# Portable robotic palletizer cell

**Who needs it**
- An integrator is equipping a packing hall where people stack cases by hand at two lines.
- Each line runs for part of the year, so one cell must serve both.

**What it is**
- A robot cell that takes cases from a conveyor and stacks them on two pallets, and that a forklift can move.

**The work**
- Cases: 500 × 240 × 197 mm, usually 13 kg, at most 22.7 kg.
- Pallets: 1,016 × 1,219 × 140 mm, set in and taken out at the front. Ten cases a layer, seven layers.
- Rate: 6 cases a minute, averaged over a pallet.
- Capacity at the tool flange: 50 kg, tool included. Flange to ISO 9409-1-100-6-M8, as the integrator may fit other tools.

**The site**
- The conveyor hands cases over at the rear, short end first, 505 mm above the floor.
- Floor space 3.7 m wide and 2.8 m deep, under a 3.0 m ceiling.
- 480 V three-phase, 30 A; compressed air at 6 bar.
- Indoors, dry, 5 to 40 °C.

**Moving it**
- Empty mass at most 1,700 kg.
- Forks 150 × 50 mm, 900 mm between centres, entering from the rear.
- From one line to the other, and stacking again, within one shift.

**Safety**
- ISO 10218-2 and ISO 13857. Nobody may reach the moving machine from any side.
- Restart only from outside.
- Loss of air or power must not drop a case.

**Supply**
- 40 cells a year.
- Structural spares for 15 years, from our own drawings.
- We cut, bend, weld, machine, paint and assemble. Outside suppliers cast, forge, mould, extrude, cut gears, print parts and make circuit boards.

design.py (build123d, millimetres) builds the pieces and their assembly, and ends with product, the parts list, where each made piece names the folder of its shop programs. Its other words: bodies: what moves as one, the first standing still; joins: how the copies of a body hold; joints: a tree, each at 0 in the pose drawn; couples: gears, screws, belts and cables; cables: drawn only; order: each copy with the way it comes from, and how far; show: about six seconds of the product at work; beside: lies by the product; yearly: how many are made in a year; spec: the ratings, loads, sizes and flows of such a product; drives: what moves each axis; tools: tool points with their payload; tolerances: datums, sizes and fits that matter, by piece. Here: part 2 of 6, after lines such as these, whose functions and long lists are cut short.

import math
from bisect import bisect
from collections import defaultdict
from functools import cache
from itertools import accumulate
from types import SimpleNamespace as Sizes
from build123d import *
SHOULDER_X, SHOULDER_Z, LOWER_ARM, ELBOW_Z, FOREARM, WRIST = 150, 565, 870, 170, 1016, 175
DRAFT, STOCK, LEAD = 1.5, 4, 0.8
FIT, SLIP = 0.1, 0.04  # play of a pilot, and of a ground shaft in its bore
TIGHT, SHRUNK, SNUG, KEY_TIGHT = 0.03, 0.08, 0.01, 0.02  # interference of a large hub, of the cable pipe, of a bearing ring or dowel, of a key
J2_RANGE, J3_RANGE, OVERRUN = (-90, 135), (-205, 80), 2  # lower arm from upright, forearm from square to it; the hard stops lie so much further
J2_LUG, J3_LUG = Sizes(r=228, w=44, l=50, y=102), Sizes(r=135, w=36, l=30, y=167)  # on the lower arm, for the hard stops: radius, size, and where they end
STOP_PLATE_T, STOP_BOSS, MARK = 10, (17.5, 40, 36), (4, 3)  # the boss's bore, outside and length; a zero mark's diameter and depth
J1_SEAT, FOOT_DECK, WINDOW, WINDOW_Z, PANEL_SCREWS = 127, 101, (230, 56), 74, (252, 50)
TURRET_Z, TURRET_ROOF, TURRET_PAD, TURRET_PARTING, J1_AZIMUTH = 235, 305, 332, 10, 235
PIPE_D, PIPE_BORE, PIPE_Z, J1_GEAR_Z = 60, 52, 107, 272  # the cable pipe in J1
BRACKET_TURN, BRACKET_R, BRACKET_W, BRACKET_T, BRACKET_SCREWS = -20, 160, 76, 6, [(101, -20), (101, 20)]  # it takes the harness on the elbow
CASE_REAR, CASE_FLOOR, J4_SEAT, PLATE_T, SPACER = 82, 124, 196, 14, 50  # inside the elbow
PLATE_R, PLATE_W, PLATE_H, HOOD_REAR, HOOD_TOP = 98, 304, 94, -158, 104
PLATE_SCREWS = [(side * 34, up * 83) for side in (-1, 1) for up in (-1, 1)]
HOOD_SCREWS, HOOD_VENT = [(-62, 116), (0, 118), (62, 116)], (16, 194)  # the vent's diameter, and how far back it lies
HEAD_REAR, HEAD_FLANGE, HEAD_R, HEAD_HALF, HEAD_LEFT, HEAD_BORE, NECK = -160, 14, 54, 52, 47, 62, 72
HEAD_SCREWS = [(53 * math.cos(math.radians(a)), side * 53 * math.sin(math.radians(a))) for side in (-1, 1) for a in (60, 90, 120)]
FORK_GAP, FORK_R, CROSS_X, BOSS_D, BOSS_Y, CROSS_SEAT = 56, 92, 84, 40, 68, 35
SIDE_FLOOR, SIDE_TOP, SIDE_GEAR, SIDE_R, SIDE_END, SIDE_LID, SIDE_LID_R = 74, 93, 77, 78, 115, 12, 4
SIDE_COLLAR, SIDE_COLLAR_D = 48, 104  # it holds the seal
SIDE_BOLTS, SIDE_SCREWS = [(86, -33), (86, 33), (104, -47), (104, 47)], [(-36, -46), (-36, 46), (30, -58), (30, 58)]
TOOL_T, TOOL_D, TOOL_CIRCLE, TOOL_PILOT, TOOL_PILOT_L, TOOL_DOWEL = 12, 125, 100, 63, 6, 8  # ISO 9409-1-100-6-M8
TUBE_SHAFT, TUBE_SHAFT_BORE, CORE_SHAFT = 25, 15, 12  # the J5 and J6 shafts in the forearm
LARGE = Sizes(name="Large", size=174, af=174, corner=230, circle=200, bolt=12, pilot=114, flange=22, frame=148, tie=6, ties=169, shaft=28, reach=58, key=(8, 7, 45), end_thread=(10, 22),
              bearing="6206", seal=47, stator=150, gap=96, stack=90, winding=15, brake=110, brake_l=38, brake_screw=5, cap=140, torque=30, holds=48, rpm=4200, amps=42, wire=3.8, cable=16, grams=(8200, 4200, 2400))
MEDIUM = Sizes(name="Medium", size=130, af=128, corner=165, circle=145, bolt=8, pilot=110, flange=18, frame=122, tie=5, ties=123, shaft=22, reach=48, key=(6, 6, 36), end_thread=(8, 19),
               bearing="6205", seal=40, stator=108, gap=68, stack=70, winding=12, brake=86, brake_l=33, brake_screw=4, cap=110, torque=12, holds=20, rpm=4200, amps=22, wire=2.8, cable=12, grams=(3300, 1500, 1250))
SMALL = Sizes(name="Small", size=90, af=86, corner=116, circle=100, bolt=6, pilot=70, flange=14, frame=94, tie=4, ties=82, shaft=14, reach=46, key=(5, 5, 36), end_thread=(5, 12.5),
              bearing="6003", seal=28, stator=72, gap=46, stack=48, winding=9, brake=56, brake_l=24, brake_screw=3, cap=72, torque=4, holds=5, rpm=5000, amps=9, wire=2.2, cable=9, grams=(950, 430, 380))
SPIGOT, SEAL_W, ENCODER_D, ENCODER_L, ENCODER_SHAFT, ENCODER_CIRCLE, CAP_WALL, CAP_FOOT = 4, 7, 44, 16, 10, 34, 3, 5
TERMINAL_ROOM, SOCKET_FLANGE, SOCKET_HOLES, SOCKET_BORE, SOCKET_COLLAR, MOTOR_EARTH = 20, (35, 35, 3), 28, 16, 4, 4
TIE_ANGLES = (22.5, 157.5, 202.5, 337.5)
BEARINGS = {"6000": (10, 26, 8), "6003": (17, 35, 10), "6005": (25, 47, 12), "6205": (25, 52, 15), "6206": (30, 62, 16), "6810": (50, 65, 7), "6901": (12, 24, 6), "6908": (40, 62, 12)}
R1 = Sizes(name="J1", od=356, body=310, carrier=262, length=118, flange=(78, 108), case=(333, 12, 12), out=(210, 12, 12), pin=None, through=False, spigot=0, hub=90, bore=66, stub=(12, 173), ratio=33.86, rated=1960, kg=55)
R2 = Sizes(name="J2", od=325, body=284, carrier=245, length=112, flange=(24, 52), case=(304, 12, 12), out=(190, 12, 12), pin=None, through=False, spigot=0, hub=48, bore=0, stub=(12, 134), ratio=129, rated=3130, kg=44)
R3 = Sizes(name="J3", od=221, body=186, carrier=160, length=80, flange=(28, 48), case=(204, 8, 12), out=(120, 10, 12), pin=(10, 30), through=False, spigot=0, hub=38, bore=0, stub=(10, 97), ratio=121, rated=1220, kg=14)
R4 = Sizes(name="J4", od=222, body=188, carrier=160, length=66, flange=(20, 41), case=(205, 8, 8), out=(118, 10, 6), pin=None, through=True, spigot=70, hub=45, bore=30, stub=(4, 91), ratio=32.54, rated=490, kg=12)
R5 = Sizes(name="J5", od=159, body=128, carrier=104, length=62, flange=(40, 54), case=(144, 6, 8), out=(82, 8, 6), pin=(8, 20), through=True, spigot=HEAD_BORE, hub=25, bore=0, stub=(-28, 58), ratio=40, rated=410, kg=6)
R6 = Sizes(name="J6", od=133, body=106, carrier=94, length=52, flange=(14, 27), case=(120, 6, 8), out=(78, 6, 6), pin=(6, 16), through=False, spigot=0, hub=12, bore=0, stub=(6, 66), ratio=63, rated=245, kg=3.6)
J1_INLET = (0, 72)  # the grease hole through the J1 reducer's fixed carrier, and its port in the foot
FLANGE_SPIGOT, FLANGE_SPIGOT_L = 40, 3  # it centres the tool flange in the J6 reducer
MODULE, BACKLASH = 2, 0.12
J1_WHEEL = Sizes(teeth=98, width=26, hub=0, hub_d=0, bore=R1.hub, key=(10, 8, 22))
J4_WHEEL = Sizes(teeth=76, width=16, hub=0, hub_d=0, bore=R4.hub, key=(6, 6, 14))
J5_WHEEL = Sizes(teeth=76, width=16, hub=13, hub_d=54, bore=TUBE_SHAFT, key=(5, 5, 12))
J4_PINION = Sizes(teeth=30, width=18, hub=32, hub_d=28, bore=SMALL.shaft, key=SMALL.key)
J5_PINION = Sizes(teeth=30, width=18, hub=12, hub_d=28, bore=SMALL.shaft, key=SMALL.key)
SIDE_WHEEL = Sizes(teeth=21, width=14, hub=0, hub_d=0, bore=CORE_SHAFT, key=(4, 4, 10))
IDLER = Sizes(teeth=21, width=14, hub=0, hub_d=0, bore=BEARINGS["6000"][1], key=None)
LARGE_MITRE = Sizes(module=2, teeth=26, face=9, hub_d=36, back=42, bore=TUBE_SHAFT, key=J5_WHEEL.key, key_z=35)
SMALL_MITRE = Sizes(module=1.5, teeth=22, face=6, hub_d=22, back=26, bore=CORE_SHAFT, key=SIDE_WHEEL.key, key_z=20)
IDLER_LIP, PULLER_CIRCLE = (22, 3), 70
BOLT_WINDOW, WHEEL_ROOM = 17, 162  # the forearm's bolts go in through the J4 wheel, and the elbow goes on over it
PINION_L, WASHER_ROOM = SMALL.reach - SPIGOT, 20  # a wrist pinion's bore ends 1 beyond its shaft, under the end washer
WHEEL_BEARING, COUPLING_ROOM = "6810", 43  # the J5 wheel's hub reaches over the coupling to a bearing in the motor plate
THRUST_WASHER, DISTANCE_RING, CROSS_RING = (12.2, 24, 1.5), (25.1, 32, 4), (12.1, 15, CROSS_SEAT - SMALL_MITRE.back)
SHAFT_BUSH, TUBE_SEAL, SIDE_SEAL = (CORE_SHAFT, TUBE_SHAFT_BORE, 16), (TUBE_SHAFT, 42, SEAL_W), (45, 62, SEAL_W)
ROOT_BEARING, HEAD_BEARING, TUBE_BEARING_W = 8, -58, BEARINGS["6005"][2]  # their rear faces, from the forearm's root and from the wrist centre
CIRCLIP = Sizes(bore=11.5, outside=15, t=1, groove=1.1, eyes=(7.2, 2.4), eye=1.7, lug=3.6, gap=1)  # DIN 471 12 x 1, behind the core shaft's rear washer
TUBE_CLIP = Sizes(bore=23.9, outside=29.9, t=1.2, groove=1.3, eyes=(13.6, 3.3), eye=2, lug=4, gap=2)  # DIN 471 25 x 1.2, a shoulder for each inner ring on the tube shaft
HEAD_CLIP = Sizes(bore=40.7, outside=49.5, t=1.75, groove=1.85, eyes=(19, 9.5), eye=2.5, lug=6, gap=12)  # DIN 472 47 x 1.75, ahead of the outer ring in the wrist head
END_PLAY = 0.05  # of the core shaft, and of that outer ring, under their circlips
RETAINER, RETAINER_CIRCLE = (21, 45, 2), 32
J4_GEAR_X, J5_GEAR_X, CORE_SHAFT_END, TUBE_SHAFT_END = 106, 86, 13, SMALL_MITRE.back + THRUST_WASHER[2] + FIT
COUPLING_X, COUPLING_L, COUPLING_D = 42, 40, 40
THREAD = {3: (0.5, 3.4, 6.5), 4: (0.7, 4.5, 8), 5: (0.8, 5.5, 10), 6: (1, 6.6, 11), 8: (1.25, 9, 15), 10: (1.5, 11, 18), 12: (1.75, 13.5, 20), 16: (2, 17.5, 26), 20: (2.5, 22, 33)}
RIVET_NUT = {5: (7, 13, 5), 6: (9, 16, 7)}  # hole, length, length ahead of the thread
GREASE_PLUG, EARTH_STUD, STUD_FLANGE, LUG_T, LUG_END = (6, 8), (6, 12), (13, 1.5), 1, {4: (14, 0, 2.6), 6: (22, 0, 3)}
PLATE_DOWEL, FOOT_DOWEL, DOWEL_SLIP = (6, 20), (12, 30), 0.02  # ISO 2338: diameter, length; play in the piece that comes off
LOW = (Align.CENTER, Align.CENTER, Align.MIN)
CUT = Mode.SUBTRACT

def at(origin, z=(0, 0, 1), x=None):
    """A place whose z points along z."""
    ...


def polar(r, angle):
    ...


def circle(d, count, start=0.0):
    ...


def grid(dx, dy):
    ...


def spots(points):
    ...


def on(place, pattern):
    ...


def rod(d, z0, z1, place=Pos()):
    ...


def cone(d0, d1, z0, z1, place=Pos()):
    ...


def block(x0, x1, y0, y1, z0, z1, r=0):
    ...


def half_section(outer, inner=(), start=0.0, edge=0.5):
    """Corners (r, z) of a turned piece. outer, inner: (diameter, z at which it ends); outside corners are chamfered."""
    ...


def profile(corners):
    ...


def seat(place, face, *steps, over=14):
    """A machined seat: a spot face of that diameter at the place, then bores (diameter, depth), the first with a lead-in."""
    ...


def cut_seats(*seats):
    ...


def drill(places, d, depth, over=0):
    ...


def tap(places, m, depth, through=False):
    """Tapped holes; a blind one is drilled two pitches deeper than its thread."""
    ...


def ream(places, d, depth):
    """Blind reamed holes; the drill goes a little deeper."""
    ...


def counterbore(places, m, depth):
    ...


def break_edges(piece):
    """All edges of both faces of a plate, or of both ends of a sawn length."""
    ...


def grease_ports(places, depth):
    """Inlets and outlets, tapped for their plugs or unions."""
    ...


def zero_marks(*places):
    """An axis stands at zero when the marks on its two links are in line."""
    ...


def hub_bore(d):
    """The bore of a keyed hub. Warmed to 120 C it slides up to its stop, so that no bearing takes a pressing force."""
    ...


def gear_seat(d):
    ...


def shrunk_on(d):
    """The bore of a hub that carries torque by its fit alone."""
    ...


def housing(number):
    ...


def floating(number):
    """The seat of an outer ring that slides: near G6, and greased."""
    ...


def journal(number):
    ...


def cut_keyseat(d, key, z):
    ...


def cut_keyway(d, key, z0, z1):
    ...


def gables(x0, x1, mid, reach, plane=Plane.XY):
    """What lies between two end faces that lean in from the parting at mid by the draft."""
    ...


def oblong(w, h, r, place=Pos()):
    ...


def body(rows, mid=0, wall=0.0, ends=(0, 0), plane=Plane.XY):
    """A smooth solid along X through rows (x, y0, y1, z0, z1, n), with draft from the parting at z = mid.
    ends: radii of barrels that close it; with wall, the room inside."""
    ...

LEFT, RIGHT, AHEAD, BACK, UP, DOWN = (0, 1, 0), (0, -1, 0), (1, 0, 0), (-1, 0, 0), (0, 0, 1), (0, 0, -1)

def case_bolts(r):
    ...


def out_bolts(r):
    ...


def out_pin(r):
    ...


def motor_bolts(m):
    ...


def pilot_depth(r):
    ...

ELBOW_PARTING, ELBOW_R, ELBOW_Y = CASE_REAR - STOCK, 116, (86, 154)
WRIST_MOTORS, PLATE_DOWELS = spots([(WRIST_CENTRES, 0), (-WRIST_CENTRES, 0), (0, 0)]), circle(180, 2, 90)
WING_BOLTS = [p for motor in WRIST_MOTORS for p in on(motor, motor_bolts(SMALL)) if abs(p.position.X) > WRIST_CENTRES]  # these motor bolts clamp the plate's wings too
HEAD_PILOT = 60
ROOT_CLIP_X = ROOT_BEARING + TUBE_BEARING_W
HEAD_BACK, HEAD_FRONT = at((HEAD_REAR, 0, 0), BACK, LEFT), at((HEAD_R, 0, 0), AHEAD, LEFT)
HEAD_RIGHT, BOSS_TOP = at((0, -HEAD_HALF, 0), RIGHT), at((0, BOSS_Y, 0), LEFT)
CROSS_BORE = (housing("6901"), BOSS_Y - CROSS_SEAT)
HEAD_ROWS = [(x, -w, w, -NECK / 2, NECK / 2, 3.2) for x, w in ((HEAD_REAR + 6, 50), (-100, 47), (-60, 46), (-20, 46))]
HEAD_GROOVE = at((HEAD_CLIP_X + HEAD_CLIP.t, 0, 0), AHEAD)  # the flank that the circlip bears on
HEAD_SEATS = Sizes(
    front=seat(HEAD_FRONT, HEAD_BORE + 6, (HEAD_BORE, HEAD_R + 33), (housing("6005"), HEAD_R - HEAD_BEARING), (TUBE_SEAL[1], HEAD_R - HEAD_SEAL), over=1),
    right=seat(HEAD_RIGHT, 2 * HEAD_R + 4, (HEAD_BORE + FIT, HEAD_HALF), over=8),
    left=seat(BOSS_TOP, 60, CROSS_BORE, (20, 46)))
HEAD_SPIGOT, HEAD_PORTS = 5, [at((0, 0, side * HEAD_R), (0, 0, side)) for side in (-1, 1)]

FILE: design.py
@cache
def head_skin():
    with BuildPart() as head:
        add(rod(2 * HEAD_R, -62, 62, at((0, 0, 0), LEFT)) + rod(54, 0, 80, at((0, 0, 0), LEFT)))
        across = Plane((0, 0, 0), x_dir=LEFT, z_dir=UP)
        add(gables(-HEAD_HALF - STOCK, BOSS_Y + STOCK, 0, 60, across), mode=Mode.INTERSECT)
        add(rod(2 * HEAD_R + 4, 0, 20, at((0, HEAD_HALF + 2, 0), LEFT)) - rod(54, -1, 21, at((0, HEAD_HALF + 2, 0), LEFT)) - gables(-70, HEAD_HALF + STOCK, 0, 60, across), mode=CUT)
        add(body(HEAD_ROWS))
        add(rod(126, HEAD_REAR - 12, HEAD_REAR + 20, at((0, 0, 0), AHEAD)) & gables(HEAD_REAR - HEAD_SPIGOT - STOCK, HEAD_REAR + HEAD_FLANGE + STOCK, 0, 70))
    return head.part


@cache
def head_room():
    return rod(TUBE_SEAL[1] - 6, HEAD_REAR - 50, 0, at((0, 0, 0), AHEAD)) + rod(HEAD_BORE - 8, -36, HEAD_R + 40, at((0, 0, 0), AHEAD)) + rod(HEAD_BORE - 10, 0, HEAD_HALF + 40, at((0, 0, 0), RIGHT))


def make_wrist_head():
    with BuildPart() as head:
        add(head_skin())
        add(head_room(), mode=CUT)
        cut_seats(*vars(HEAD_SEATS).values())
        add(rod(HEAD_CLIP.outside, -HEAD_CLIP.groove, 0, HEAD_GROOVE), mode=CUT)
        add(rod(140, 0, 12, HEAD_BACK) - rod(HEAD_PILOT, 0, HEAD_SPIGOT, HEAD_BACK), mode=CUT)
        left = at((0, HEAD_LEFT, 0), LEFT)
        add(rod(2 * HEAD_R + 4, 0, 30, left) - rod(journal("6908"), 0, 30, left), mode=CUT)
        add([block(HEAD_REAR + HEAD_FLANGE, HEAD_REAR + HEAD_FLANGE + 10, -70, 70, z, z + 30) for z in (NECK / 2 + 2, -NECK / 2 - 32)], mode=CUT)
        drill(on(HEAD_BACK, spots(HEAD_SCREWS)), THREAD[8][1], HEAD_FLANGE)
        tap(on(HEAD_RIGHT, out_bolts(R5)), R5.out[1], 19)
        ream([HEAD_RIGHT * out_pin(R5)], R5.pin[0] + DOWEL_SLIP, R5.pin[1] / 2 + 1)
        tap(on(BOSS_TOP, circle(RETAINER_CIRCLE, 3)), 3, 7)
        grease_ports(HEAD_PORTS, HEAD_R - HEAD_BORE / 2 + 2)
        zero_marks(at((-SIDE_R - 6, HEAD_LEFT, 0), LEFT))
    return head.part


# ---- wrist fork: a ring round the J5 reducer, and a wedge that reaches across to the J6 reducer
FORK_ROWS = [(HEAD_R + 4, -84, 66, -9, 9, 5), (66, -88, 71, -25, 25, 5), (80, -90, 73, -45, 45, 4.6), (100, -90, 75, -69, 69, 4), (118, -86, 76, -77, 77, 3), (144, -75, 74, -74, 74, 2.1)]
J5_FACE = at((0, -HEAD_HALF - R5.flange[0], 0), RIGHT)
J6_FACE = at((WRIST - TOOL_T - R6.flange[1], 0, 0), AHEAD, LEFT)
FORK_SIDE = at((CROSS_X, FORK_GAP, 0), LEFT)
FORK_SEATS = Sizes(
    j5=seat(J5_FACE, R5.od + 8, (R5.body + FIT, R5.flange[0] + 1), over=8),
    j6=seat(J6_FACE, 190, (R6.body + FIT, pilot_depth(R6))),
    cross=seat(Pos(CROSS_X, 0, 0) * BOSS_TOP, 50, CROSS_BORE, (20, 46)))
FORK_PORTS = [seat(at((98, 0, side * 56), (0, 0, side)), 14, over=22) for side in (-1, 1)]
CHAMBER = [oblong(52, w, 8, at((CROSS_X - depth, 4, 0), AHEAD, LEFT)) for w, depth in ((40, 14), (24, 19))]  # it narrows with the wedge, round the mitre gear


@cache
def fork_skin():
    with BuildPart() as fork:
        with BuildSketch(Plane.XZ.offset(FORK_GAP - 2)):
            with BuildLine():
                Polyline(polar(FORK_R, 76), (126, 62), (130, 0), (126, -62), polar(FORK_R, -76))
                ThreePointArc(polar(FORK_R, -76), (-FORK_R, 0), polar(FORK_R, 76))
            make_face()
        extrude(amount=46, dir=RIGHT)
        add(gables(J5_FACE.position.Y - STOCK, -FORK_GAP, 0, 100, Plane((0, 0, 0), x_dir=LEFT, z_dir=UP)), mode=Mode.INTERSECT)
        add(body(FORK_ROWS) & gables(HEAD_R + 4.5, J6_FACE.position.X + STOCK, 0, 90))
    return fork.part


@cache
def fork_room():
    # The ring's bore, and the room behind the J6 reducer, as cored
    return [rod(R5.body - 18, 20, 130, at((0, 0, 0), RIGHT)), rod(R6.body - 8, STOCK - pilot_depth(R6), 70, J6_FACE) + block(CROSS_X - 15, 128, -66, 26, -16, 16, 8)]


def make_wrist_fork():
    with BuildPart() as fork:
        add(fork_skin())
        add(fork_room(), mode=CUT)
        cut_seats(*vars(FORK_SEATS).values(), *FORK_PORTS)
        add(block(40, SIDE_END + 1, FORK_GAP, 90, -90, 90) - rod(BOSS_D - FIT, 0, BOSS_Y - FORK_GAP, FORK_SIDE), mode=CUT)
        for step in CHAMBER:
            extrude(step, 50, mode=CUT)
        tap(on(J5_FACE, case_bolts(R5)), R5.case[1], 17)
        tap(on(J6_FACE, case_bolts(R6)), R6.case[1], 14)
        tap(on(at((0, FORK_GAP, 0), LEFT), spots(SIDE_BOLTS)), 6, 14)
        grease_ports([port.place for port in FORK_PORTS], 38)
        zero_marks(Pos(126, 0, 77))
    return fork.part


# ================================================================ standard parts
LENGTHS = (6, 8, 10, 12, 16, 20, 25, 30, 35, 40, 45, 50, 55, 60, 65, 70, 75, 80)
BUTTON = {4: (7.6, 2.2), 5: (9.5, 2.75), 6: (10.5, 3.3)}
SOCKET_HEAD = {3: (5.5, 2.5), 4: (7, 3), 5: (8.5, 4), 6: (10, 5), 8: (13, 6), 10: (16, 8), 12: (18, 10), 16: (24, 14), 20: (30, 17)}


def screw_length(grip, m):
    return next(length for length in LENGTHS if length >= grip + 1.5 * m)


def tapped_for(grip, m):
    """The thread's depth for the screw that clamps that grip."""
    return math.ceil(screw_length(grip, m) - grip + 2 * THREAD[m][0])


def make_screw(m, length):
    head, key = SOCKET_HEAD[m]
    with BuildPart() as screw:
        revolve(profile([(0, -length), (m / 2 - 0.5, -length), (m / 2, 0.5 - length), (m / 2, 0), (head / 2, 0), (head / 2, 0.9 * m), (head / 2 - 0.1 * m, m), (0, m)]), Axis.Z)
        with BuildSketch(Plane.XY.offset(m)):
            RegularPolygon(key / 2, 6, major_radius=False)
        extrude(amount=-0.55 * m, mode=CUT)
    return screw.part


def make_button_screw(m, length):
    head, h = BUTTON[m]
    with BuildPart() as screw:
        revolve(profile([(0, -length), (m / 2 - 0.5, -length), (m / 2, 0.5 - length), (m / 2, 0), (head / 2, 0), (head / 2, 0.15 * h), (0.38 * head, 0.65 * h), (0.24 * head, h), (0, h)]), Axis.Z)
        with BuildSketch(Plane.XY.offset(h)):
            RegularPolygon(0.32 * m, 6, major_radius=False)
        extrude(amount=-0.6 * h, mode=CUT)
    return screw.part


def make_grease_plug():
    m, length = GREASE_PLUG
    with BuildPart() as plug:
        revolve(profile(half_section([(m, 0)], start=-length)), Axis.Z)
        with BuildSketch():
            RegularPolygon(m / 4, 6, major_radius=False)
        extrude(amount=-m / 2, mode=CUT)
    return plug.part


def make_rivet_nut(m):
    # Flush head; the bulge that setting raises behind the wall is left off
    hole, length, plain = RIVET_NUT[m]
    with BuildPart() as nut:
        revolve(profile(half_section([(hole + TIGHT, 0)], [(m, -plain), (m + 0.6, 0)], -length, 0.2)), Axis.Z)
    return nut.part


def make_grommet():
    with BuildPart() as grommet:
        revolve(profile(half_section([(PIPE_BORE + 0.6, 0), (PIPE_D, 8)], [(PIPE_BORE - 6, 8)], -14, 1.2)), Axis.Z)
    return grommet.part


def make_earth_lug(m):
    x, _, z = LUG_END[m]
    with BuildPart() as lug:
        add([rod(2 * m, 0, LUG_T), block(0, m + 4, -1.5, 1.5, 0, LUG_T), rod(2 * z - 0.4, m + 2, x, at((0, 0, z), AHEAD))])
        drill([Pos(0, 0, LUG_T)], m + 0.4, LUG_T)
    return lug.part


def make_earth_stud():
    """A weld stud; the lug lies on its wide flange."""
    with BuildPart() as stud:
        revolve(profile(half_section([STUD_FLANGE, (EARTH_STUD[0], STUD_FLANGE[1] + EARTH_STUD[1])], edge=0.3)), Axis.Z)
    return stud.part


def make_dowel(d, length):
    return make_ring(0, d, length, d / 10)


def make_ring(bore, outside, width, edge=0.3):
    """A plain bought ring, standing on z = 0: a seal, a bush, a spacer or a bearing's ring."""
    with BuildPart() as ring:
        revolve(profile(half_section([(outside, width)], [(bore, width)], edge=edge)), Axis.Z)
    return ring.part


def make_circlip(c):
    lugs = spots((c.eyes[0], side * c.eyes[1]) for side in (-1, 1))
    with BuildPart() as clip:
        with BuildSketch():
            Circle(c.outside / 2)
            Circle(c.bore / 2, mode=CUT)
            with Locations(lugs):
                Circle(c.lug / 2)
                Circle(c.eye / 2, mode=CUT)
            Rectangle(c.outside, c.gap, align=(Align.MIN, Align.CENTER), mode=CUT)
        extrude(amount=c.t)
    return clip.part


def make_bearing_ring(number, inner):
    d, outside, width = BEARINGS[number]
    race = d + 0.32 * (outside - d)
    return make_ring(d, race, width) if inner else make_ring(race + 0.2, outside, width)


def make_key(w, h, length):
    with BuildPart() as key:
        with BuildSketch():
            SlotOverall(length - 0.1, w)
        extrude(amount=h)
    return key.part


def make_o_ring(bore, cord):
    with BuildPart() as ring:
        Torus((bore + cord) / 2, cord / 2)
    return ring.part


# ================================================================ servo motors
def motor_levels(m):
    """Heights along a motor's shaft, from its mounting face."""
    width = BEARINGS[m.bearing][2]
    rear = -m.flange - m.frame
    shield = rear - width - 2
    encoder = shield - m.brake_l
    return Sizes(front_bearing=-m.flange - SPIGOT, stack=rear + TERMINAL_ROOM + m.winding, rear=rear, rear_bearing=rear + SPIGOT - width, shield=shield, encoder=encoder,
                 end=encoder - ENCODER_L, cap=encoder - ENCODER_L - 6, socket=rear + TERMINAL_ROOM, lead=m.brake / 2 + 3.2, key=m.reach - m.key[2] / 2 - 3)


def ties(m):
    return spots(polar(m.ties / 2, a) for a in TIE_ANGLES)


def brake_screws(m):
    return circle(m.brake - 2 * m.brake_screw - 3, 3, 30)


def cap_screws(m):
    return circle((m.cap + m.af) / 2, 4, 45)


def socket_place(m):
    return at((0, m.af / 2, motor_levels(m).socket), LEFT)


def earth_place(m):
    """The earth screw's, inside the shield; x points at the socket's side."""
    return Pos((BEARINGS[m.bearing][1] + m.stator) // 4, 0, motor_levels(m).rear + SPIGOT) * Rot(0, 0, 90)


def octagon(m, z):
    return Pos(0, 0, z) * Face(Wire.make_polygon([polar(m.af / 2 / math.cos(math.pi / 8), 22.5 + 45 * k) for k in range(8)]))


def frame_d(m):
    """The turned diameter that the octagon is milled from; it rounds the corners off."""
    return math.floor(m.af / math.cos(math.pi / 8)) - 1


def flange_section(m):
    width = BEARINGS[m.bearing][2]
    start = -m.flange - SPIGOT
    return half_section([(m.stator - 6 - FIT, -m.flange), (m.corner, 0), (m.pilot, SPIGOT)], [(housing(m.bearing), start + width), (m.seal - 3, SPIGOT - SEAL_W), (m.seal, SPIGOT)], start)


def make_motor_flange(m):
    with BuildPart() as flange:
        revolve(profile(flange_section(m)), Axis.Z)
        Box(m.size, m.size, 100, mode=Mode.INTERSECT)
        drill(motor_bolts(m), THREAD[m.bolt][1], m.flange)
        counterbore(ties(m), m.tie, m.flange)
    return flange.part


def frame_section(m):
    z = motor_levels(m)
    return half_section([(frame_d(m), -m.flange)], [(m.stator + FIT, z.stack + m.stack), (m.stator - 6, -m.flange)], z.rear)


def make_motor_frame(m):
    z = motor_levels(m)
    with BuildPart() as frame:
        revolve(profile(frame_section(m)), Axis.Z)
        extrude(octagon(m, 0), z.rear, dir=UP, mode=Mode.INTERSECT)
        tap(on(Pos(0, 0, -m.flange), ties(m)), m.tie, tapped_for(m.flange - m.tie - 0.5, m.tie))
        tap(on(at((0, 0, z.rear), DOWN), ties(m)), m.tie, tapped_for(z.rear - z.shield, m.tie))
        drill([socket_place(m)], SOCKET_BORE, (m.af - m.stator) / 2 + 2)
        tap(on(socket_place(m), grid(SOCKET_HOLES, SOCKET_HOLES)), 3, tapped_for(SOCKET_FLANGE[2], 3))
    return frame.part


def shield_section(m):
    z = motor_levels(m)
    d, outside, _ = BEARINGS[m.bearing]
    return half_section([(frame_d(m), z.rear), (m.stator, z.rear + SPIGOT)], [(d + 0.55 * (outside - d) // 1, z.rear_bearing - 0.1), (housing(m.bearing), z.rear + SPIGOT)], z.shield)


def make_motor_shield(m):
    z = motor_levels(m)
    with BuildPart() as shield:
        revolve(profile(shield_section(m)), Axis.Z)
        extrude(octagon(m, 0), z.shield, dir=UP, mode=Mode.INTERSECT)
        drill(on(Pos(0, 0, z.rear), ties(m)), THREAD[m.tie][1], z.rear - z.shield)
        drill([Pos(0, z.lead, z.rear + SPIGOT)], 5.5, 30)  # for the brake's and the encoder's leads
        tap([earth_place(m)], MOTOR_EARTH, tapped_for(LUG_T, MOTOR_EARTH))
        tap(on(at((0, 0, z.shield), DOWN), cap_screws(m)), m.brake_screw, tapped_for(CAP_FOOT, m.brake_screw))
        tap(on(Pos(0, 0, z.shield), [p * Rot(180, 0, 0) for p in brake_screws(m)]), m.brake_screw, tapped_for(m.brake_l - m.brake_screw - 0.5, m.brake_screw))
    return shield.part


def shaft_sizes(m):
    d = BEARINGS[m.bearing][0]
    return Sizes(journal=journal(m.bearing), rotor=d + 5, collar=d + 11, brake=d - 2)


def shaft_steps(m):
    z, d = motor_levels(m), shaft_sizes(m)
    return Sizes(start=z.end + 2, rows=[(ENCODER_SHAFT, z.shield - 14), (d.brake, z.rear_bearing), (d.journal, z.rear + SPIGOT), (d.rotor, z.stack + m.stack), (d.collar, z.stack + m.stack + 5),
                                        (d.rotor, z.front_bearing), (d.journal, SPIGOT + 1), (gear_seat(m.shaft), m.reach)])


def shaft_section(steps, stock=0.0):
    """A stepped shaft; stock is left for the grinder on all but its collar."""
    collar = max(d for d, _ in steps.rows)
    return half_section([(d + stock * (d < collar), z) for d, z in steps.rows], start=steps.start)


def make_motor_shaft(m):
    with BuildPart() as shaft:
        revolve(profile(shaft_section(shaft_steps(m))), Axis.Z)
        cut_keyseat(m.shaft, m.key, motor_levels(m).key)
        tap([Pos(0, 0, m.reach)], *m.end_thread)  # DIN 332 centre thread
    return shaft.part


def make_shaft_seal(m):
    return make_ring(BEARINGS[m.bearing][0], m.seal, SEAL_W)


def make_stator(m):
    z = motor_levels(m).stack
    with BuildPart() as stator:
        coil, bore = m.stator - 12, m.gap + 2
        revolve(profile(half_section([(coil, z), (m.stator, z + m.stack), (coil, z + m.stack + m.winding)], [(bore, z), (m.gap, z + m.stack), (bore, z + m.stack + m.winding)], z - m.winding, 1)), Axis.Z)
    return stator.part


def make_rotor(m):
    z = motor_levels(m).stack
    with BuildPart() as rotor:
        revolve(profile(half_section([(m.gap - 1.5, z + m.stack)], [(shrunk_on(shaft_sizes(m).rotor), z + m.stack)], z)), Axis.Z)
        add([p * block(-1.5, 1, -1, 1, z, z + m.stack) for p in (Rot(0, 0, 45 * k) * Pos(m.gap / 2 - 0.75, 0) for k in range(8))], mode=CUT)  # between the magnets
    return rotor.part


def make_brake(m):
    z, hub = motor_levels(m), shaft_sizes(m).brake + 8
    with BuildPart() as brake:
        revolve(profile(half_section([(m.brake, z.shield)], [(ENCODER_SHAFT + 4, z.shield - 15), (hub + 1, z.shield - 9.3), (m.brake - 4 * m.brake_screw - 6, z.shield - 3.7), (hub + 1, z.shield)], z.encoder, 0.3)), Axis.Z)
        counterbore(on(Pos(0, 0, z.encoder), [p * Rot(180, 0, 0) for p in brake_screws(m)]), m.brake_screw, m.brake_l)
        drill(on(at((0, 0, z.encoder), DOWN), circle(ENCODER_CIRCLE, 2)), 3, 6)
    return brake.part


def make_brake_disc(m):
    z, d = motor_levels(m).shield, shaft_sizes(m).brake
    with BuildPart() as disc:
        revolve(profile(half_section([(d + 8, z - 9), (m.brake - 4 * m.brake_screw - 7, z - 4), (d + 8, z - 1)], [(shrunk_on(d), z - 1)], z - 13, 0.3)), Axis.Z)
    return disc.part


def make_encoder():
    with BuildPart() as encoder:
        revolve(profile(half_section([(ENCODER_D, ENCODER_L)], [(16.4, 6.7), (28, 8.8), (16.4, 14.5), (0, ENCODER_L)])), Axis.Z)
        drill(on(Pos(0, 0, ENCODER_L), circle(ENCODER_CIRCLE, 2)), THREAD[3][1], ENCODER_L)
    return encoder.part


def make_encoder_disc():
    with BuildPart() as disc:
        revolve(profile(half_section([(16, 7), (27, 8.5), (16, 14)], [(ENCODER_SHAFT + TIGHT, 14)], 2, 0.2)), Axis.Z)
    return disc.part


def make_motor_cap(m):
    """It comes off alone: its foot clears the screws that hold the shield, and with it the brake."""
    z = motor_levels(m)
    with BuildPart() as cap:
        add(rod(m.cap, z.shield, z.cap))
        fillet(cap.edges().sort_by(Axis.Z)[0], 5)
        add(rod(m.af, z.shield, z.shield - CAP_FOOT))
        add(rod(m.cap - 2 * CAP_WALL, z.shield, z.cap + CAP_WALL), mode=CUT)
        drill(on(Pos(0, 0, z.shield), ties(m)), THREAD[m.tie][2], CAP_FOOT)
        drill(on(Pos(0, 0, z.shield), cap_screws(m)), THREAD[m.brake_screw][1], CAP_FOOT)
    return cap.part


PLUG_END = (0, 44, 17)


def make_socket():
    """A hybrid M23 angle socket on a four-screw flange, with its keyed plug toward +y; an insulating collar lines the frame's hole."""
    with BuildPart() as socket:
        extrude(oblong(*SOCKET_FLANGE[:2], 3.5), SOCKET_FLANGE[2])
        revolve(profile(half_section([(SOCKET_BORE - 0.2, 1), (20, PLUG_END[2])], start=-SOCKET_COLLAR)), Axis.Z)
        add(at((0, 0, PLUG_END[2]), LEFT) * Solid.revolve(profile(half_section([(21, 18), (26, 34), (21, PLUG_END[1])], start=-12, edge=1)), 360, Axis.Z))
        drill(on(Pos(0, 0, SOCKET_FLANGE[2]), grid(SOCKET_HOLES, SOCKET_HOLES)), THREAD[3][1], SOCKET_FLANGE[2])
    return socket.part


# ================================================================ reducers: bought
CRANK, SHOULDER = 8, 4  # so much wider than the gear's seat


def reducer_levels(r):
    land = round(0.16 * r.length)
    return Sizes(land=land, race=r.carrier - 2 * max(3, round(0.035 * r.carrier)), room=r.length - 3 * land, groove=r.flange[0] - 6 if r is R5 else r.flange[1] + 6, bolt_seat=r.length - r.out[1])


def make_reducer_case(r):
    z = reducer_levels(r)
    with BuildPart() as case:
        revolve(profile(half_section([(r.body, r.flange[0]), (r.od, r.flange[1]), (r.body, r.length)], [(r.carrier + 0.4, r.length)], min(z.land - 4, 10), LEAD)), Axis.Z)
        add(rod(r.body + 2, z.groove - 1.7, z.groove + 1.7) - rod(r.body - 4, z.groove - 2, z.groove + 2), mode=CUT)
        drill(on(Pos(0, 0, r.flange[1]), case_bolts(r)), THREAD[r.case[1]][1], r.flange[1] - r.flange[0])
    return case.part


def out_thread(r):
    return 2 * r.out[1] + 2


def make_reducer_carrier(r):
    z, m = reducer_levels(r), r.out[1]
    with BuildPart() as carrier:
        revolve(profile(half_section([*([(r.spigot, 0)] if r.spigot else []), (r.carrier, z.land), (z.race, 2 * z.land)], [(r.hub + SHOULDER + 0.4, 2 * z.land)], -SPIGOT if r.spigot else 0, LEAD)), Axis.Z)
        add([rod(1.6 * m, z.land, r.length - 1, p) for p in out_bolts(r)])
        revolve(profile(half_section([(z.race, r.length)], [(r.hub + SHOULDER + 0.4, r.length)], r.length - z.land, LEAD)), Axis.Z)
        if r.through:
            drill(on(Pos(0, 0, r.length), out_bolts(r)), THREAD[m][1], r.length)
            drill(on(Pos(0, 0, r.length), out_bolts(r)), SOCKET_HEAD[m][0] + 0.6, r.length - z.bolt_seat)
        else:
            drill([p * Rot(180, 0, 0) for p in out_bolts(r)], m, out_thread(r))
        if r.pin:
            drill([out_pin(r) * Rot(180, 0, 0)], r.pin[0] - SNUG, r.pin[1] / 2)
        if r is R1:
            drill([Pos(*J1_INLET, r.length)], GREASE_PLUG[0], r.length)
        if r is R6:
            drill([Rot(180, 0, 0)], FLANGE_SPIGOT, FLANGE_SPIGOT_L + 1)
    return carrier.part


def make_reducer_bearing(r):
    z = reducer_levels(r)
    return make_ring(z.race + 0.02, r.carrier + 0.2, z.land)


def make_reducer_disc(r):
    thick = reducer_levels(r).room / 2 - 1
    with BuildPart() as disc:
        add(make_ring(r.hub + CRANK + 0.4, r.carrier - 0.6, thick))
        drill(on(Pos(0, 0, thick), out_bolts(r)), 1.6 * r.out[1] + 2, thick)
    return disc.part


INPUT_KEYS = {"J1": (J1_WHEEL.key, J1_GEAR_Z - J1_SEAT + J1_WHEEL.width / 2), "J4": (J4_WHEEL.key, J4_SEAT - J4_GEAR_X - J4_WHEEL.width / 2),
              "J5": (LARGE_MITRE.key, LARGE_MITRE.key_z - HEAD_HALF), "J6": (SMALL_MITRE.key, WRIST - TOOL_T - CROSS_X - SMALL_MITRE.key_z)}
INPUT_SHOULDERS = {"J1": J1_GEAR_Z - J1_SEAT, "J4": J4_SEAT - J4_GEAR_X - J4_WHEEL.width, "J5": LARGE_MITRE.back - HEAD_HALF, "J6": WRIST - TOOL_T - CROSS_X - SMALL_MITRE.back}


def make_reducer_input(r):
    """The input shaft, its crank between the carrier's flanges: keyed and shouldered for a gear, or bored for the motor's shaft."""
    land, d, stop = reducer_levels(r).land, r.hub + SHOULDER, INPUT_SHOULDERS.get(r.name)
    rows = [(d, 2 * land + 0.1), (r.hub + CRANK, r.length - land - 0.1), (d, r.stub[1])]
    if stop:
        rows = [(gear_seat(r.hub), stop), *rows] if stop < 0 else [*rows[:2], (d, stop), (gear_seat(r.hub), r.stub[1])]
    with BuildPart() as shaft:
        revolve(profile(half_section(rows, [(r.bore, r.stub[1])], r.stub[0])), Axis.Z)
        if r.name in INPUT_KEYS:
            cut_keyseat(r.hub, *INPUT_KEYS[r.name])
        else:
            m = LARGE if r is R2 else MEDIUM
            drill([Pos(0, 0, r.stub[1])], m.shaft + SLIP, m.reach)
            cut_keyway(m.shaft, m.key, r.stub[1] - m.reach, r.stub[1])
    return shaft.part


# ================================================================ gears and shafts
def half_tooth(pitch_r, module, r):
    """Half the angle of an involute tooth at radius r, in radians."""
    base = pitch_r * math.cos(math.radians(20))
    roll = math.acos(base / max(r, base))
    return (math.pi * module / 2 - BACKLASH) / 2 / pitch_r + math.tan(math.radians(20)) - math.radians(20) - math.tan(roll) + roll

def spur_outline(teeth):
    r = MODULE * teeth / 2
    root, gap = r - 1.25 * MODULE, math.pi / teeth
    flank = [(r + h * MODULE, half_tooth(r, MODULE, r + h * MODULE)) for h in (-0.92, -0.5, 0, 0.5, 1)]
    foot = (root, min(flank[0][1] + 0.36 * MODULE / r, gap - 0.05 / r))
    point = lambda p, side: Vector(p[0] * math.cos(p[1]), side * p[0] * math.sin(p[1]))
    knee = (root + 0.1 * MODULE, flank[0][1] + 0.13 * MODULE / r)
    tooth = [Edge.make_spline([point(p, side) for p in (foot, knee, *flank)]) for side in (-1, 1)]
    tooth += [Edge.make_line(point(flank[-1], -1), point(flank[-1], 1)), Edge.make_line(point(foot, 1), point((root, 2 * gap - foot[1]), 1))]
    return Face(Wire([edge.rotate(Axis.Z, 360 * k / teeth) for k in range(teeth) for edge in tooth]))


def gear_bore(g):
    return hub_bore(g.bore) if g.key else g.bore - SNUG


def bore_ends(g):
    """Where the part of a gear's bore begins and ends that sits on its shaft or bearing; the teeth begin at 0, the hub lies below."""
    return 0 if g is J5_WHEEL else -g.hub, PINION_L - g.hub if g in (J4_PINION, J5_PINION) else g.width - IDLER_LIP[1] * (g is IDLER)


def gear_steps(g, across, stock=0.0):
    """Outside and inside of a blank that is so wide across its teeth; stock is left for the grinder."""
    end = bore_ends(g)[1]
    outer, inner = [*([(g.hub_d, 0)] if g.hub else []), (across, g.width)], [(gear_bore(g) - stock, end)]
    if g is J5_WHEEL:
        outer.insert(0, (journal(WHEEL_BEARING) + stock, BEARINGS[WHEEL_BEARING][2] - g.hub))
        inner.insert(0, (COUPLING_ROOM, 0))
    elif end > g.width:
        outer.append((g.hub_d, end))
    elif end < g.width:
        inner.append((IDLER_LIP[0] if g is IDLER else WASHER_ROOM, g.width))
    return outer, inner


def gear_section(g, stock=0.0):
    return half_section(*gear_steps(g, MODULE * (g.teeth + 2), stock), -g.hub, 0.4)


def puller_holes(g):
    """Two M6 in the wheels that lie deep in the elbow."""
    return on(Pos(0, 0, g.width), circle(PULLER_CIRCLE, 2, 90)) if g in (J4_WHEEL, J5_WHEEL) else []


def bolt_windows(g):
    return on(Pos(0, 0, g.width), out_bolts(R4)) if g is J4_WHEEL else []


def make_spur_gear(g):
    hubs, bores = gear_steps(g, MODULE * (g.teeth - 4))
    end, widest = hubs[-1][1], max(d for d, _ in bores)
    with BuildPart() as gear:
        extrude(spur_outline(g.teeth), g.width, dir=UP)
        if g.hub:
            revolve(profile(half_section(hubs, start=-g.hub, edge=0.4)), Axis.Z)
        revolve(profile([(0, -g.hub), (0, end), *(p for p in gear_section(g) if p[0] < widest / 2 + 1)]), Axis.Z, mode=CUT)
        if g.key:
            cut_keyway(g.bore, g.key, -g.hub, end)
        if puller_holes(g):
            tap(puller_holes(g), 6, g.width, through=True)
        if bolt_windows(g):
            drill(bolt_windows(g), BOLT_WINDOW, g.width)
    return gear.part


def make_mitre_gear(g):
    """A stock straight mitre gear; the origin is its cone's apex."""
    r, lean = g.module * g.teeth / 2, math.sqrt(0.5)
    heel = lambda h: (r + h * g.module * lean, r - h * g.module * lean)
    flank = [(heel(h), half_tooth(r / lean, g.module, r / lean + h * g.module) / lean) for h in (-1.25, -0.6, 0, 0.55, 1)]

    def teeth_at(z):
        return Face(Wire.make_polygon([(*polar(radius * z / height, 360 * k / g.teeth + side * math.degrees(angle)), z)
                                       for k in range(g.teeth) for side in (-1, 1) for (radius, height), angle in flank[::-side]]))

    toe = 1 - g.face * lean / r
    outer, inner = [heel(1.2), heel(-2)], [tuple(toe * v for v in heel(h)) for h in (-2, 1.2)]
    with BuildPart() as gear:
        loft([teeth_at(0.5 * r), teeth_at(1.2 * r)], ruled=True)
        revolve(profile([*outer, (0, outer[1][1]), (0, inner[0][1]), *inner]), Axis.Z, mode=Mode.INTERSECT)
        add(rod(g.hub_d, r, g.back))
        drill([Pos(0, 0, g.back)], hub_bore(g.bore), g.back)
        add(cone(g.bore + 0.8, g.bore - 0.8, g.back, g.back - 0.8), mode=CUT)
        cut_keyway(g.bore, g.key, 0, g.back)
    return gear.part


TUBE_SHAFT_L = FOREARM - TUBE_SHAFT_END - J5_GEAR_X + 1
CORE_SHAFT_X = CASE_REAR - PLATE_T - SPACER + SMALL.reach + 1
CORE_SHAFT_L = FOREARM - CORE_SHAFT_END - CORE_SHAFT_X
TUBE_SHAFT_KEYS = (1 + J5_WHEEL.width / 2, TUBE_SHAFT_L + TUBE_SHAFT_END - LARGE_MITRE.key_z)
CORE_SHAFT_KEYS = (10, CORE_SHAFT_L + CORE_SHAFT_END - SMALL_MITRE.key_z)
CIRCLIP_Z = J5_GEAR_X - 1 - END_PLAY - THRUST_WASHER[2] - CIRCLIP.t - CORE_SHAFT_X
TUBE_CLIP_Z = [x - (J5_GEAR_X - 1) for x in (J4_SEAT + ROOT_CLIP_X, FOREARM + HEAD_BEARING - TUBE_CLIP.t)]
TUBE_GROOVES = (TUBE_CLIP_Z[0] + TUBE_CLIP.t - TUBE_CLIP.groove, TUBE_CLIP_Z[1])  # each circlip lies on the flank away from its bearing
NEEDLE = (CORE_SHAFT, 16, 14)  # sealed drawn-cup needle bearing HK1214-2RS
WHEEL_SLEEVE = (25.2, 28, J4_SEAT + ROOT_BEARING - J5_GEAR_X - J5_WHEEL.width)  # from the forearm's bearing to the J5 wheel


def ground_bar(d, length):
    """The outline (r, z) of a long shaft, with a lead-in at each end and its circlips' grooves."""
    clip, starts = (CIRCLIP, [CIRCLIP_Z]) if d == CORE_SHAFT else (TUBE_CLIP, TUBE_GROOVES)
    r, floor = gear_seat(d) / 2, clip.bore / 2
    grooves = [corner for z in starts for corner in ((r, z), (floor, z), (floor, z + clip.groove), (r, z + clip.groove))]
    return [(r - 0.3, 0), (r, 1), *grooves, (r, length - 1), (r - 0.3, length)]


def make_tube_shaft():
    with BuildPart() as shaft:
        revolve(profile([(TUBE_SHAFT_BORE / 2, 0), *ground_bar(TUBE_SHAFT, TUBE_SHAFT_L), (TUBE_SHAFT_BORE / 2, TUBE_SHAFT_L)]), Axis.Z)
        drill([Rot(180, 0, 0), Pos(0, 0, TUBE_SHAFT_L)], NEEDLE[1] - TIGHT, NEEDLE[2] + 1)
        for z in TUBE_SHAFT_KEYS:
            cut_keyseat(TUBE_SHAFT, J5_WHEEL.key, z)
    return shaft.part


def make_core_shaft():
    with BuildPart() as shaft:
        revolve(profile([(0, 0), *ground_bar(CORE_SHAFT, CORE_SHAFT_L), (0, CORE_SHAFT_L)]), Axis.Z)
        for z in CORE_SHAFT_KEYS:
            cut_keyseat(CORE_SHAFT, SMALL_MITRE.key, z)
    return shaft.part


def make_wheel_sleeve():
    bore, outside, length = WHEEL_SLEEVE
    with BuildPart() as sleeve:
        Cylinder(outside / 2, length, align=LOW)
        drill([Pos(0, 0, length)], bore, length)
    return sleeve.part


def seal_sleeve_section(stock=0.0):
    width = FORK_GAP - HEAD_LEFT
    return half_section([(SIDE_SEAL[0] + stock, width)], [(journal("6908") - TIGHT - stock, width)])


def make_seal_sleeve():
    """The side seal's lip runs on it, and the fork's bearing stops against it."""
    with BuildPart() as sleeve:
        revolve(profile(seal_sleeve_section()), Axis.Z)
    return sleeve.part


def make_coupling():
    """Two keyed hubs and the bellows between them, which takes up what the motor is off the shaft's axis."""
    hub, half = 14, COUPLING_L / 2
    folds = [(COUPLING_D - (2, 10)[k % 2 == 0], hub + (COUPLING_L - 2 * hub) * (k + 1) / 7) for k in range(7)]
    with BuildPart() as coupling:
        revolve(profile(half_section([(COUPLING_D, hub), *folds, (COUPLING_D, COUPLING_L)], [(SMALL.shaft + SLIP, hub), (COUPLING_D - 12, COUPLING_L - hub), (hub_bore(CORE_SHAFT), COUPLING_L)])), Axis.Z)
        cut_keyway(SMALL.shaft, SMALL.key, 0, half)
        cut_keyway(CORE_SHAFT, SMALL_MITRE.key, half, COUPLING_L)
    return coupling.part


CROSS_BEARINGS = (CROSS_SEAT, BOSS_Y - BEARINGS["6901"][2])
CROSS_KEYS = (SMALL_MITRE.key_z, SIDE_GEAR + SIDE_WHEEL.width / 2)
CROSS_STEPS = Sizes(start=CORE_SHAFT_END, rows=[(journal("6901"), CROSS_SEAT + BEARINGS["6901"][2]), (15, CROSS_BEARINGS[1]), (journal("6901"), SIDE_GEAR + SIDE_WHEEL.width)])
IDLER_BEARING = SIDE_GEAR + IDLER.width - IDLER_LIP[1] - BEARINGS["6000"][2]
PIN_STEPS = Sizes(start=FORK_GAP + 3, rows=[(10 + TIGHT, SIDE_FLOOR), (13, IDLER_BEARING), (journal("6000"), IDLER_BEARING + 9)])
PIPE_TOP = TURRET_PAD - 4
PIPE_SECTION = half_section([(PIPE_D, PIPE_TOP)], [(PIPE_BORE, PIPE_TOP)], PIPE_Z, 1)


def make_cross_shaft():
    with BuildPart() as shaft:
        revolve(profile(shaft_section(CROSS_STEPS)), Axis.Z)
        for z in CROSS_KEYS:
            cut_keyseat(CORE_SHAFT, SIDE_WHEEL.key, z)
    return shaft.part


def make_idler_pin():
    with BuildPart() as pin:
        revolve(profile(shaft_section(PIN_STEPS)), Axis.Z)
    return pin.part


def make_bearing_retainer():
    """On the wrist head's boss: it takes the first cross shaft's thrust, and holds the fork's bearing on."""
    bore, outside, thickness = RETAINER
    with BuildPart() as retainer:
        Cylinder(outside / 2, thickness, align=LOW)
        drill([Pos(0, 0, thickness)], bore, thickness)
        drill(on(Pos(0, 0, thickness), circle(RETAINER_CIRCLE, 3)), THREAD[3][1], thickness)
    return retainer.part


def make_cable_pipe():
    with BuildPart() as pipe:
        revolve(profile(PIPE_SECTION), Axis.Z)
    return pipe.part


# ================================================================ the arm's plates and covers
COVER_RIM = 5


def hub_cover_section(hub):
    r, crown = hub.rim - 2, hub.circle / 2 - 8
    bore = [(hub.hole / 2, COVER_RIM + 3), (hub.hole / 2, -2), (hub.hole / 2 + 1, -3)] if hub.hole else [(0, COVER_RIM + 4), (0, -3)]
    return [(hub.mouth / 2 - 0.6, -3), (hub.mouth / 2 - 0.1, -2.5), (hub.mouth / 2 - 0.1, 0), (r - 0.5, 0), (r, 0.5), (r, COVER_RIM - 1), (r - 1, COVER_RIM), (crown, COVER_RIM),
            (crown - 12, COVER_RIM + 4), *([(hub.hole / 2 + 1, COVER_RIM + 4)] if hub.hole else []), *bore]


def make_hub_cover(hub):
    with BuildPart() as cover:
        revolve(profile(hub_cover_section(hub)), Axis.Z)
        drill(on(Pos(0, 0, COVER_RIM), circle(hub.circle, 6)), THREAD[5][1], COVER_RIM)
    return cover.part


WRIST_COVER_T, WRIST_COVER_DEPTH = 17, 11
WRIST_COVER_SECTION = [(R5.body / 2 + 0.7, 0), (R5.od / 2 - 0.5, 0), (R5.od / 2, 0.5), (R5.od / 2, WRIST_COVER_T - 1), (R5.od / 2 - 1, WRIST_COVER_T), (64, WRIST_COVER_T),
                       (48, WRIST_COVER_T + 5), (0, WRIST_COVER_T + 5), (0, WRIST_COVER_DEPTH), (R5.body / 2 + 0.2, WRIST_COVER_DEPTH), (R5.body / 2 + 0.2, 0.5)]
COVER_PORT = Pos(0, 30, WRIST_COVER_T + 5)
TOOL_SECTION = half_section([(FLANGE_SPIGOT - SLIP, 0), (TOOL_D, TOOL_T)], [(0, TOOL_T - TOOL_PILOT_L), (TOOL_PILOT, TOOL_T)], -FLANGE_SPIGOT_L, LEAD)
TOOL_HOLES, DOWEL_AT = circle(TOOL_CIRCLE, 6), Pos(0, TOOL_CIRCLE / 2)


def make_wrist_cover():
    with BuildPart() as cover:
        revolve(profile(WRIST_COVER_SECTION), Axis.Z)
        counterbore(on(Pos(0, 0, WRIST_COVER_T), case_bolts(R5)), R5.case[1], WRIST_COVER_T)
        tap([COVER_PORT], GREASE_PLUG[0], WRIST_COVER_T, through=True)
    return cover.part


def make_tool_flange():
    with BuildPart() as flange:
        revolve(profile(TOOL_SECTION), Axis.Z)
        counterbore(on(Pos(0, 0, TOOL_T), out_bolts(R6)), R6.out[1], TOOL_T)
        tap(on(Pos(0, 0, TOOL_T), TOOL_HOLES), 8, TOOL_T, through=True)
        drill([Pos(0, 0, TOOL_T) * DOWEL_AT], TOOL_DOWEL - SNUG, TOOL_T)
        drill([Pos(0, 0, TOOL_T) * out_pin(R6)], R6.pin[0] + DOWEL_SLIP, TOOL_T)
        zero_marks(at((0, TOOL_D / 2, TOOL_T / 2), LEFT))
    return flange.part


PLATE_PORTS, LID_PORTS = on(Pos(0, 0, PLATE_T), circle(140, 2, 90)), on(Pos(CROSS_X / 2, 0, SIDE_LID), spots([(-21, 17), (21, -17)]))


def plate_outline():
    with BuildSketch() as plate:
        Circle(PLATE_R)
        RectangleRounded(PLATE_W, PLATE_H, 10)
        fillet([v for v in plate.vertices() if abs(math.hypot(v.X, v.Y) - PLATE_R) < 0.01 and abs(v.Y) > 1], 6)
    return plate.sketch.face()


def make_motor_plate():
    """It closes the gear case and carries the J5 wheel's bearing; +z points at the motors."""
    outline = plate_outline()
    with BuildPart() as plate:
        extrude(outline, PLATE_T)
        drill(on(Pos(0, 0, PLATE_T), WRIST_MOTORS[:2]), SMALL.pilot + FIT, PLATE_T)
        drill([Pos(0, 0, PLATE_T)], SMALL.pilot + FIT, SPIGOT + 1)
        cut_seats(seat(Rot(180, 0, 0), SMALL.pilot, (floating(WHEEL_BEARING), PLATE_T)))
        for motor in WRIST_MOTORS:
            tap(on(Pos(0, 0, PLATE_T) * motor, motor_bolts(SMALL)), SMALL.bolt, PLATE_T, through=True)
        drill(on(Pos(0, 0, PLATE_T), WING_BOLTS), THREAD[SMALL.bolt][1], PLATE_T)
        counterbore(on(Pos(0, 0, PLATE_T), spots(PLATE_SCREWS)), 6, PLATE_T)
        drill(on(Pos(0, 0, PLATE_T), PLATE_DOWELS), PLATE_DOWEL[0] + DOWEL_SLIP, PLATE_T)
        tap(PLATE_PORTS, GREASE_PLUG[0], PLATE_T, through=True)
    return plate.part


SPACER_BORE = 56
SPACER_SECTION = half_section([(SMALL.corner, SPACER), (SMALL.pilot, SPACER + SPIGOT)], [(SMALL.pilot + FIT, SPIGOT + 1), (SPACER_BORE, SPACER + SPIGOT)])


def make_motor_spacer():
    with BuildPart() as spacer:
        revolve(profile(SPACER_SECTION), Axis.Z)
        Box(SMALL.size, SMALL.size, 200, mode=Mode.INTERSECT)
        drill(on(Pos(0, 0, SPACER), motor_bolts(SMALL)), THREAD[SMALL.bolt][1], SPACER)
    return spacer.part


def side_outline(z):
    with BuildSketch(Plane.XY.offset(z)) as side:
        with BuildLine():
            Polyline(polar(SIDE_R, 82), (SIDE_END, 62), (SIDE_END, -62), polar(SIDE_R, -82))
            ThreePointArc(polar(SIDE_R, -82), (-SIDE_R, 0), polar(SIDE_R, 82))
        make_face()
        fillet(side.vertices().group_by(Axis.X)[-1], 12)
    return side.sketch.face()


def side_pocket(z):
    with BuildSketch(Plane.XY.offset(z)) as pocket:
        with Locations((CROSS_X / 2, 0)):
            SlotCenterToCenter(CROSS_X, 50)
    return pocket.sketch.face()


SIDE_SEATS = [seat(at((0, 0, SIDE_COLLAR), DOWN), 66, (housing("6908"), BOSS_Y - SIDE_COLLAR), (48, SIDE_FLOOR - SIDE_COLLAR + 1), over=1),
              seat(at((CROSS_X, 0, FORK_GAP), DOWN), 44, (BOSS_D, BOSS_Y - FORK_GAP + 0.05), (21, SIDE_FLOOR - FORK_GAP + 1), over=1)]


def make_side_case():
    """The J6 spur train's case; it is also the fork's second cheek. z runs along J5 from the wrist centre."""
    outline, pocket = side_outline(FORK_GAP), side_pocket(SIDE_FLOOR)
    with BuildPart() as case:
        extrude(outline, SIDE_TOP - FORK_GAP, dir=UP)
        add(rod(SIDE_COLLAR_D, SIDE_COLLAR, FORK_GAP))
        extrude(pocket, SIDE_TOP - SIDE_FLOOR, dir=UP, mode=CUT)
        cut_seats(*SIDE_SEATS)
        ream([Pos(CROSS_X / 2, 0, SIDE_FLOOR)], 10, SIDE_FLOOR - FORK_GAP - 2)
        drill(on(Pos(0, 0, SIDE_TOP), spots(SIDE_BOLTS)), THREAD[6][1], SIDE_TOP - FORK_GAP)
        tap(on(Pos(0, 0, SIDE_TOP), spots(SIDE_SCREWS)), 6, 13)
        zero_marks(at((-SIDE_R, 0, FORK_GAP + 8), BACK))
    return case.part


def make_side_lid():
    outline = side_outline(0)
    with BuildPart() as lid:
        extrude(outline, SIDE_LID, dir=UP)
        fillet(lid.faces().sort_by(Axis.Z)[-1].edges(), SIDE_LID_R)
        counterbore(on(Pos(0, 0, SIDE_LID), spots(SIDE_BOLTS + SIDE_SCREWS)), 6, SIDE_LID)
        tap(LID_PORTS, GREASE_PLUG[0], SIDE_LID, through=True)
    return lid.part


# Hard stops: a closed ring round the reducer, under all its case bolts, with a horn. The soft horn yields in a crash, and the ring is then renewed.
# Each end of the horn lies beside the lug at an angle, and reaches out to a radius
J2_PLATE = Sizes(r=R2, lug=J2_LUG, rim=175, ends=((J2_RANGE[0] - 150, R2.od / 2), (J2_RANGE[0] - OVERRUN - 90, J2_LUG.r + 20)))
J3_PLATE = Sizes(r=R3, lug=J3_LUG, rim=116, ends=((-270 - J3_RANGE[0] + OVERRUN, J3_LUG.r + 15), (90 - J3_RANGE[1] - OVERRUN, J3_LUG.r + 15)))


def make_stop_plate(stop):
    inner = stop.r.body / 2
    first, last = ([(Rot(0, 0, angle) * Pos(r, side * stop.lug.w / 2)).position for r in (inner - 10, reach)] for (angle, reach), side in zip(stop.ends, (1, -1)))
    with BuildPart() as plate:
        with BuildSketch() as outline:
            Circle(stop.rim)
            Polygon(*first, *last[::-1], align=None)
            Circle(inner + 0.5, mode=CUT)
            fillet([v for v in outline.vertices() if len(outline.edges().filter_by(GeomType.LINE).filter_by(lambda e: e.distance_to(v) < 0.01))], 2)
        extrude(amount=STOP_PLATE_T)
        break_edges(plate)
        drill(on(Pos(0, 0, STOP_PLATE_T), case_bolts(stop.r)), THREAD[stop.r.case[1]][1], STOP_PLATE_T)
    return plate.part


def make_stop_boss():
    return make_ring(*STOP_BOSS, 1)


def make_harness_bracket():
    start, end = BRACKET_SCREWS[0][0] - 10, BRACKET_R + BRACKET_W / 2
    with BuildPart() as bracket:
        with BuildSketch() as outline:
            Polygon(*((x, side * BRACKET_W / 2) for x, side in ((start, -1), (end, -1), (end, 1), (start, 1))), align=None)
            fillet(outline.vertices().group_by(Axis.X)[-1], BRACKET_W / 2 - 8)
            fillet(outline.vertices().group_by(Axis.X)[0], 10)
        extrude(amount=BRACKET_T)
        drill([Pos(BRACKET_R, 0, BRACKET_T)], PIPE_BORE, BRACKET_T)
        drill(on(Pos(0, 0, BRACKET_T), spots(BRACKET_SCREWS)), THREAD[6][1], BRACKET_T)
    return bracket.part


HOOD_L, HOOD_LIP, HOOD_STOCK, HOOD_SKIRT = CASE_REAR - HOOD_REAR, 6, 2, ELBOW_R + 5 - ELBOW_Z
HOOD_SEAT = HOOD_TOP + 6  # from here up the lip is milled flat under the screws' heads
HOOD_ROWS = [(-HOOD_STOCK, 322, HOOD_TOP + 2, 60, 7, 0), (160, 315, HOOD_TOP - 3, 56, 5.5, 0), (HOOD_L - 22, 294, HOOD_TOP - 11, 54, 5, 22),
             (HOOD_L - 7, 274, HOOD_TOP - 21, 48, 4.5, 50), (HOOD_L, 240, HOOD_TOP - 38, 36, 4.5, 80)]  # z, width, top, corner, the wall and its lean


def hood_shape(inside=False):
    """The wrist motors' cover, open below; z runs backward from the gear case, y up from J4."""
    rows = [(*row, *polar(wall * inside, lean)) for *row, wall, lean in HOOD_ROWS]
    with BuildPart() as shape:
        loft([oblong(w - 2 * inset, top + 130 - inset, r - inset, Pos(0, (top - 130 - inset) / 2, z - drop)) for z, w, top, r, inset, drop in rows], ruled=True)
        add(Pos(0, HOOD_SKIRT) * Rot(-1.2, 0, 0) * block(-200, 200, -200, 0, -10, HOOD_L + 10), mode=CUT)
    return shape.part


@cache
def hood_skin():
    return hood_shape() + Solid.extrude_taper(oblong(160, 60, 20, Pos(0, HOOD_TOP - 4, -HOOD_STOCK)), (0, 0, HOOD_LIP + 2 * HOOD_STOCK), DRAFT)


def make_hood():
    with BuildPart() as hood:
        add(hood_skin())
        add(hood_shape(inside=True), mode=CUT)
        split(bisect_by=Plane.XY)
        add(block(-100, 100, HOOD_SEAT, HOOD_SEAT + 30, HOOD_LIP, 2 * HOOD_LIP), mode=CUT)
        drill(on(Pos(0, 0, HOOD_LIP), spots(HOOD_SCREWS)), THREAD[5][1], HOOD_LIP)
        drill([at((0, HOOD_TOP, HOOD_VENT[1]), LEFT)], HOOD_VENT[0], 20)
    return hood.part
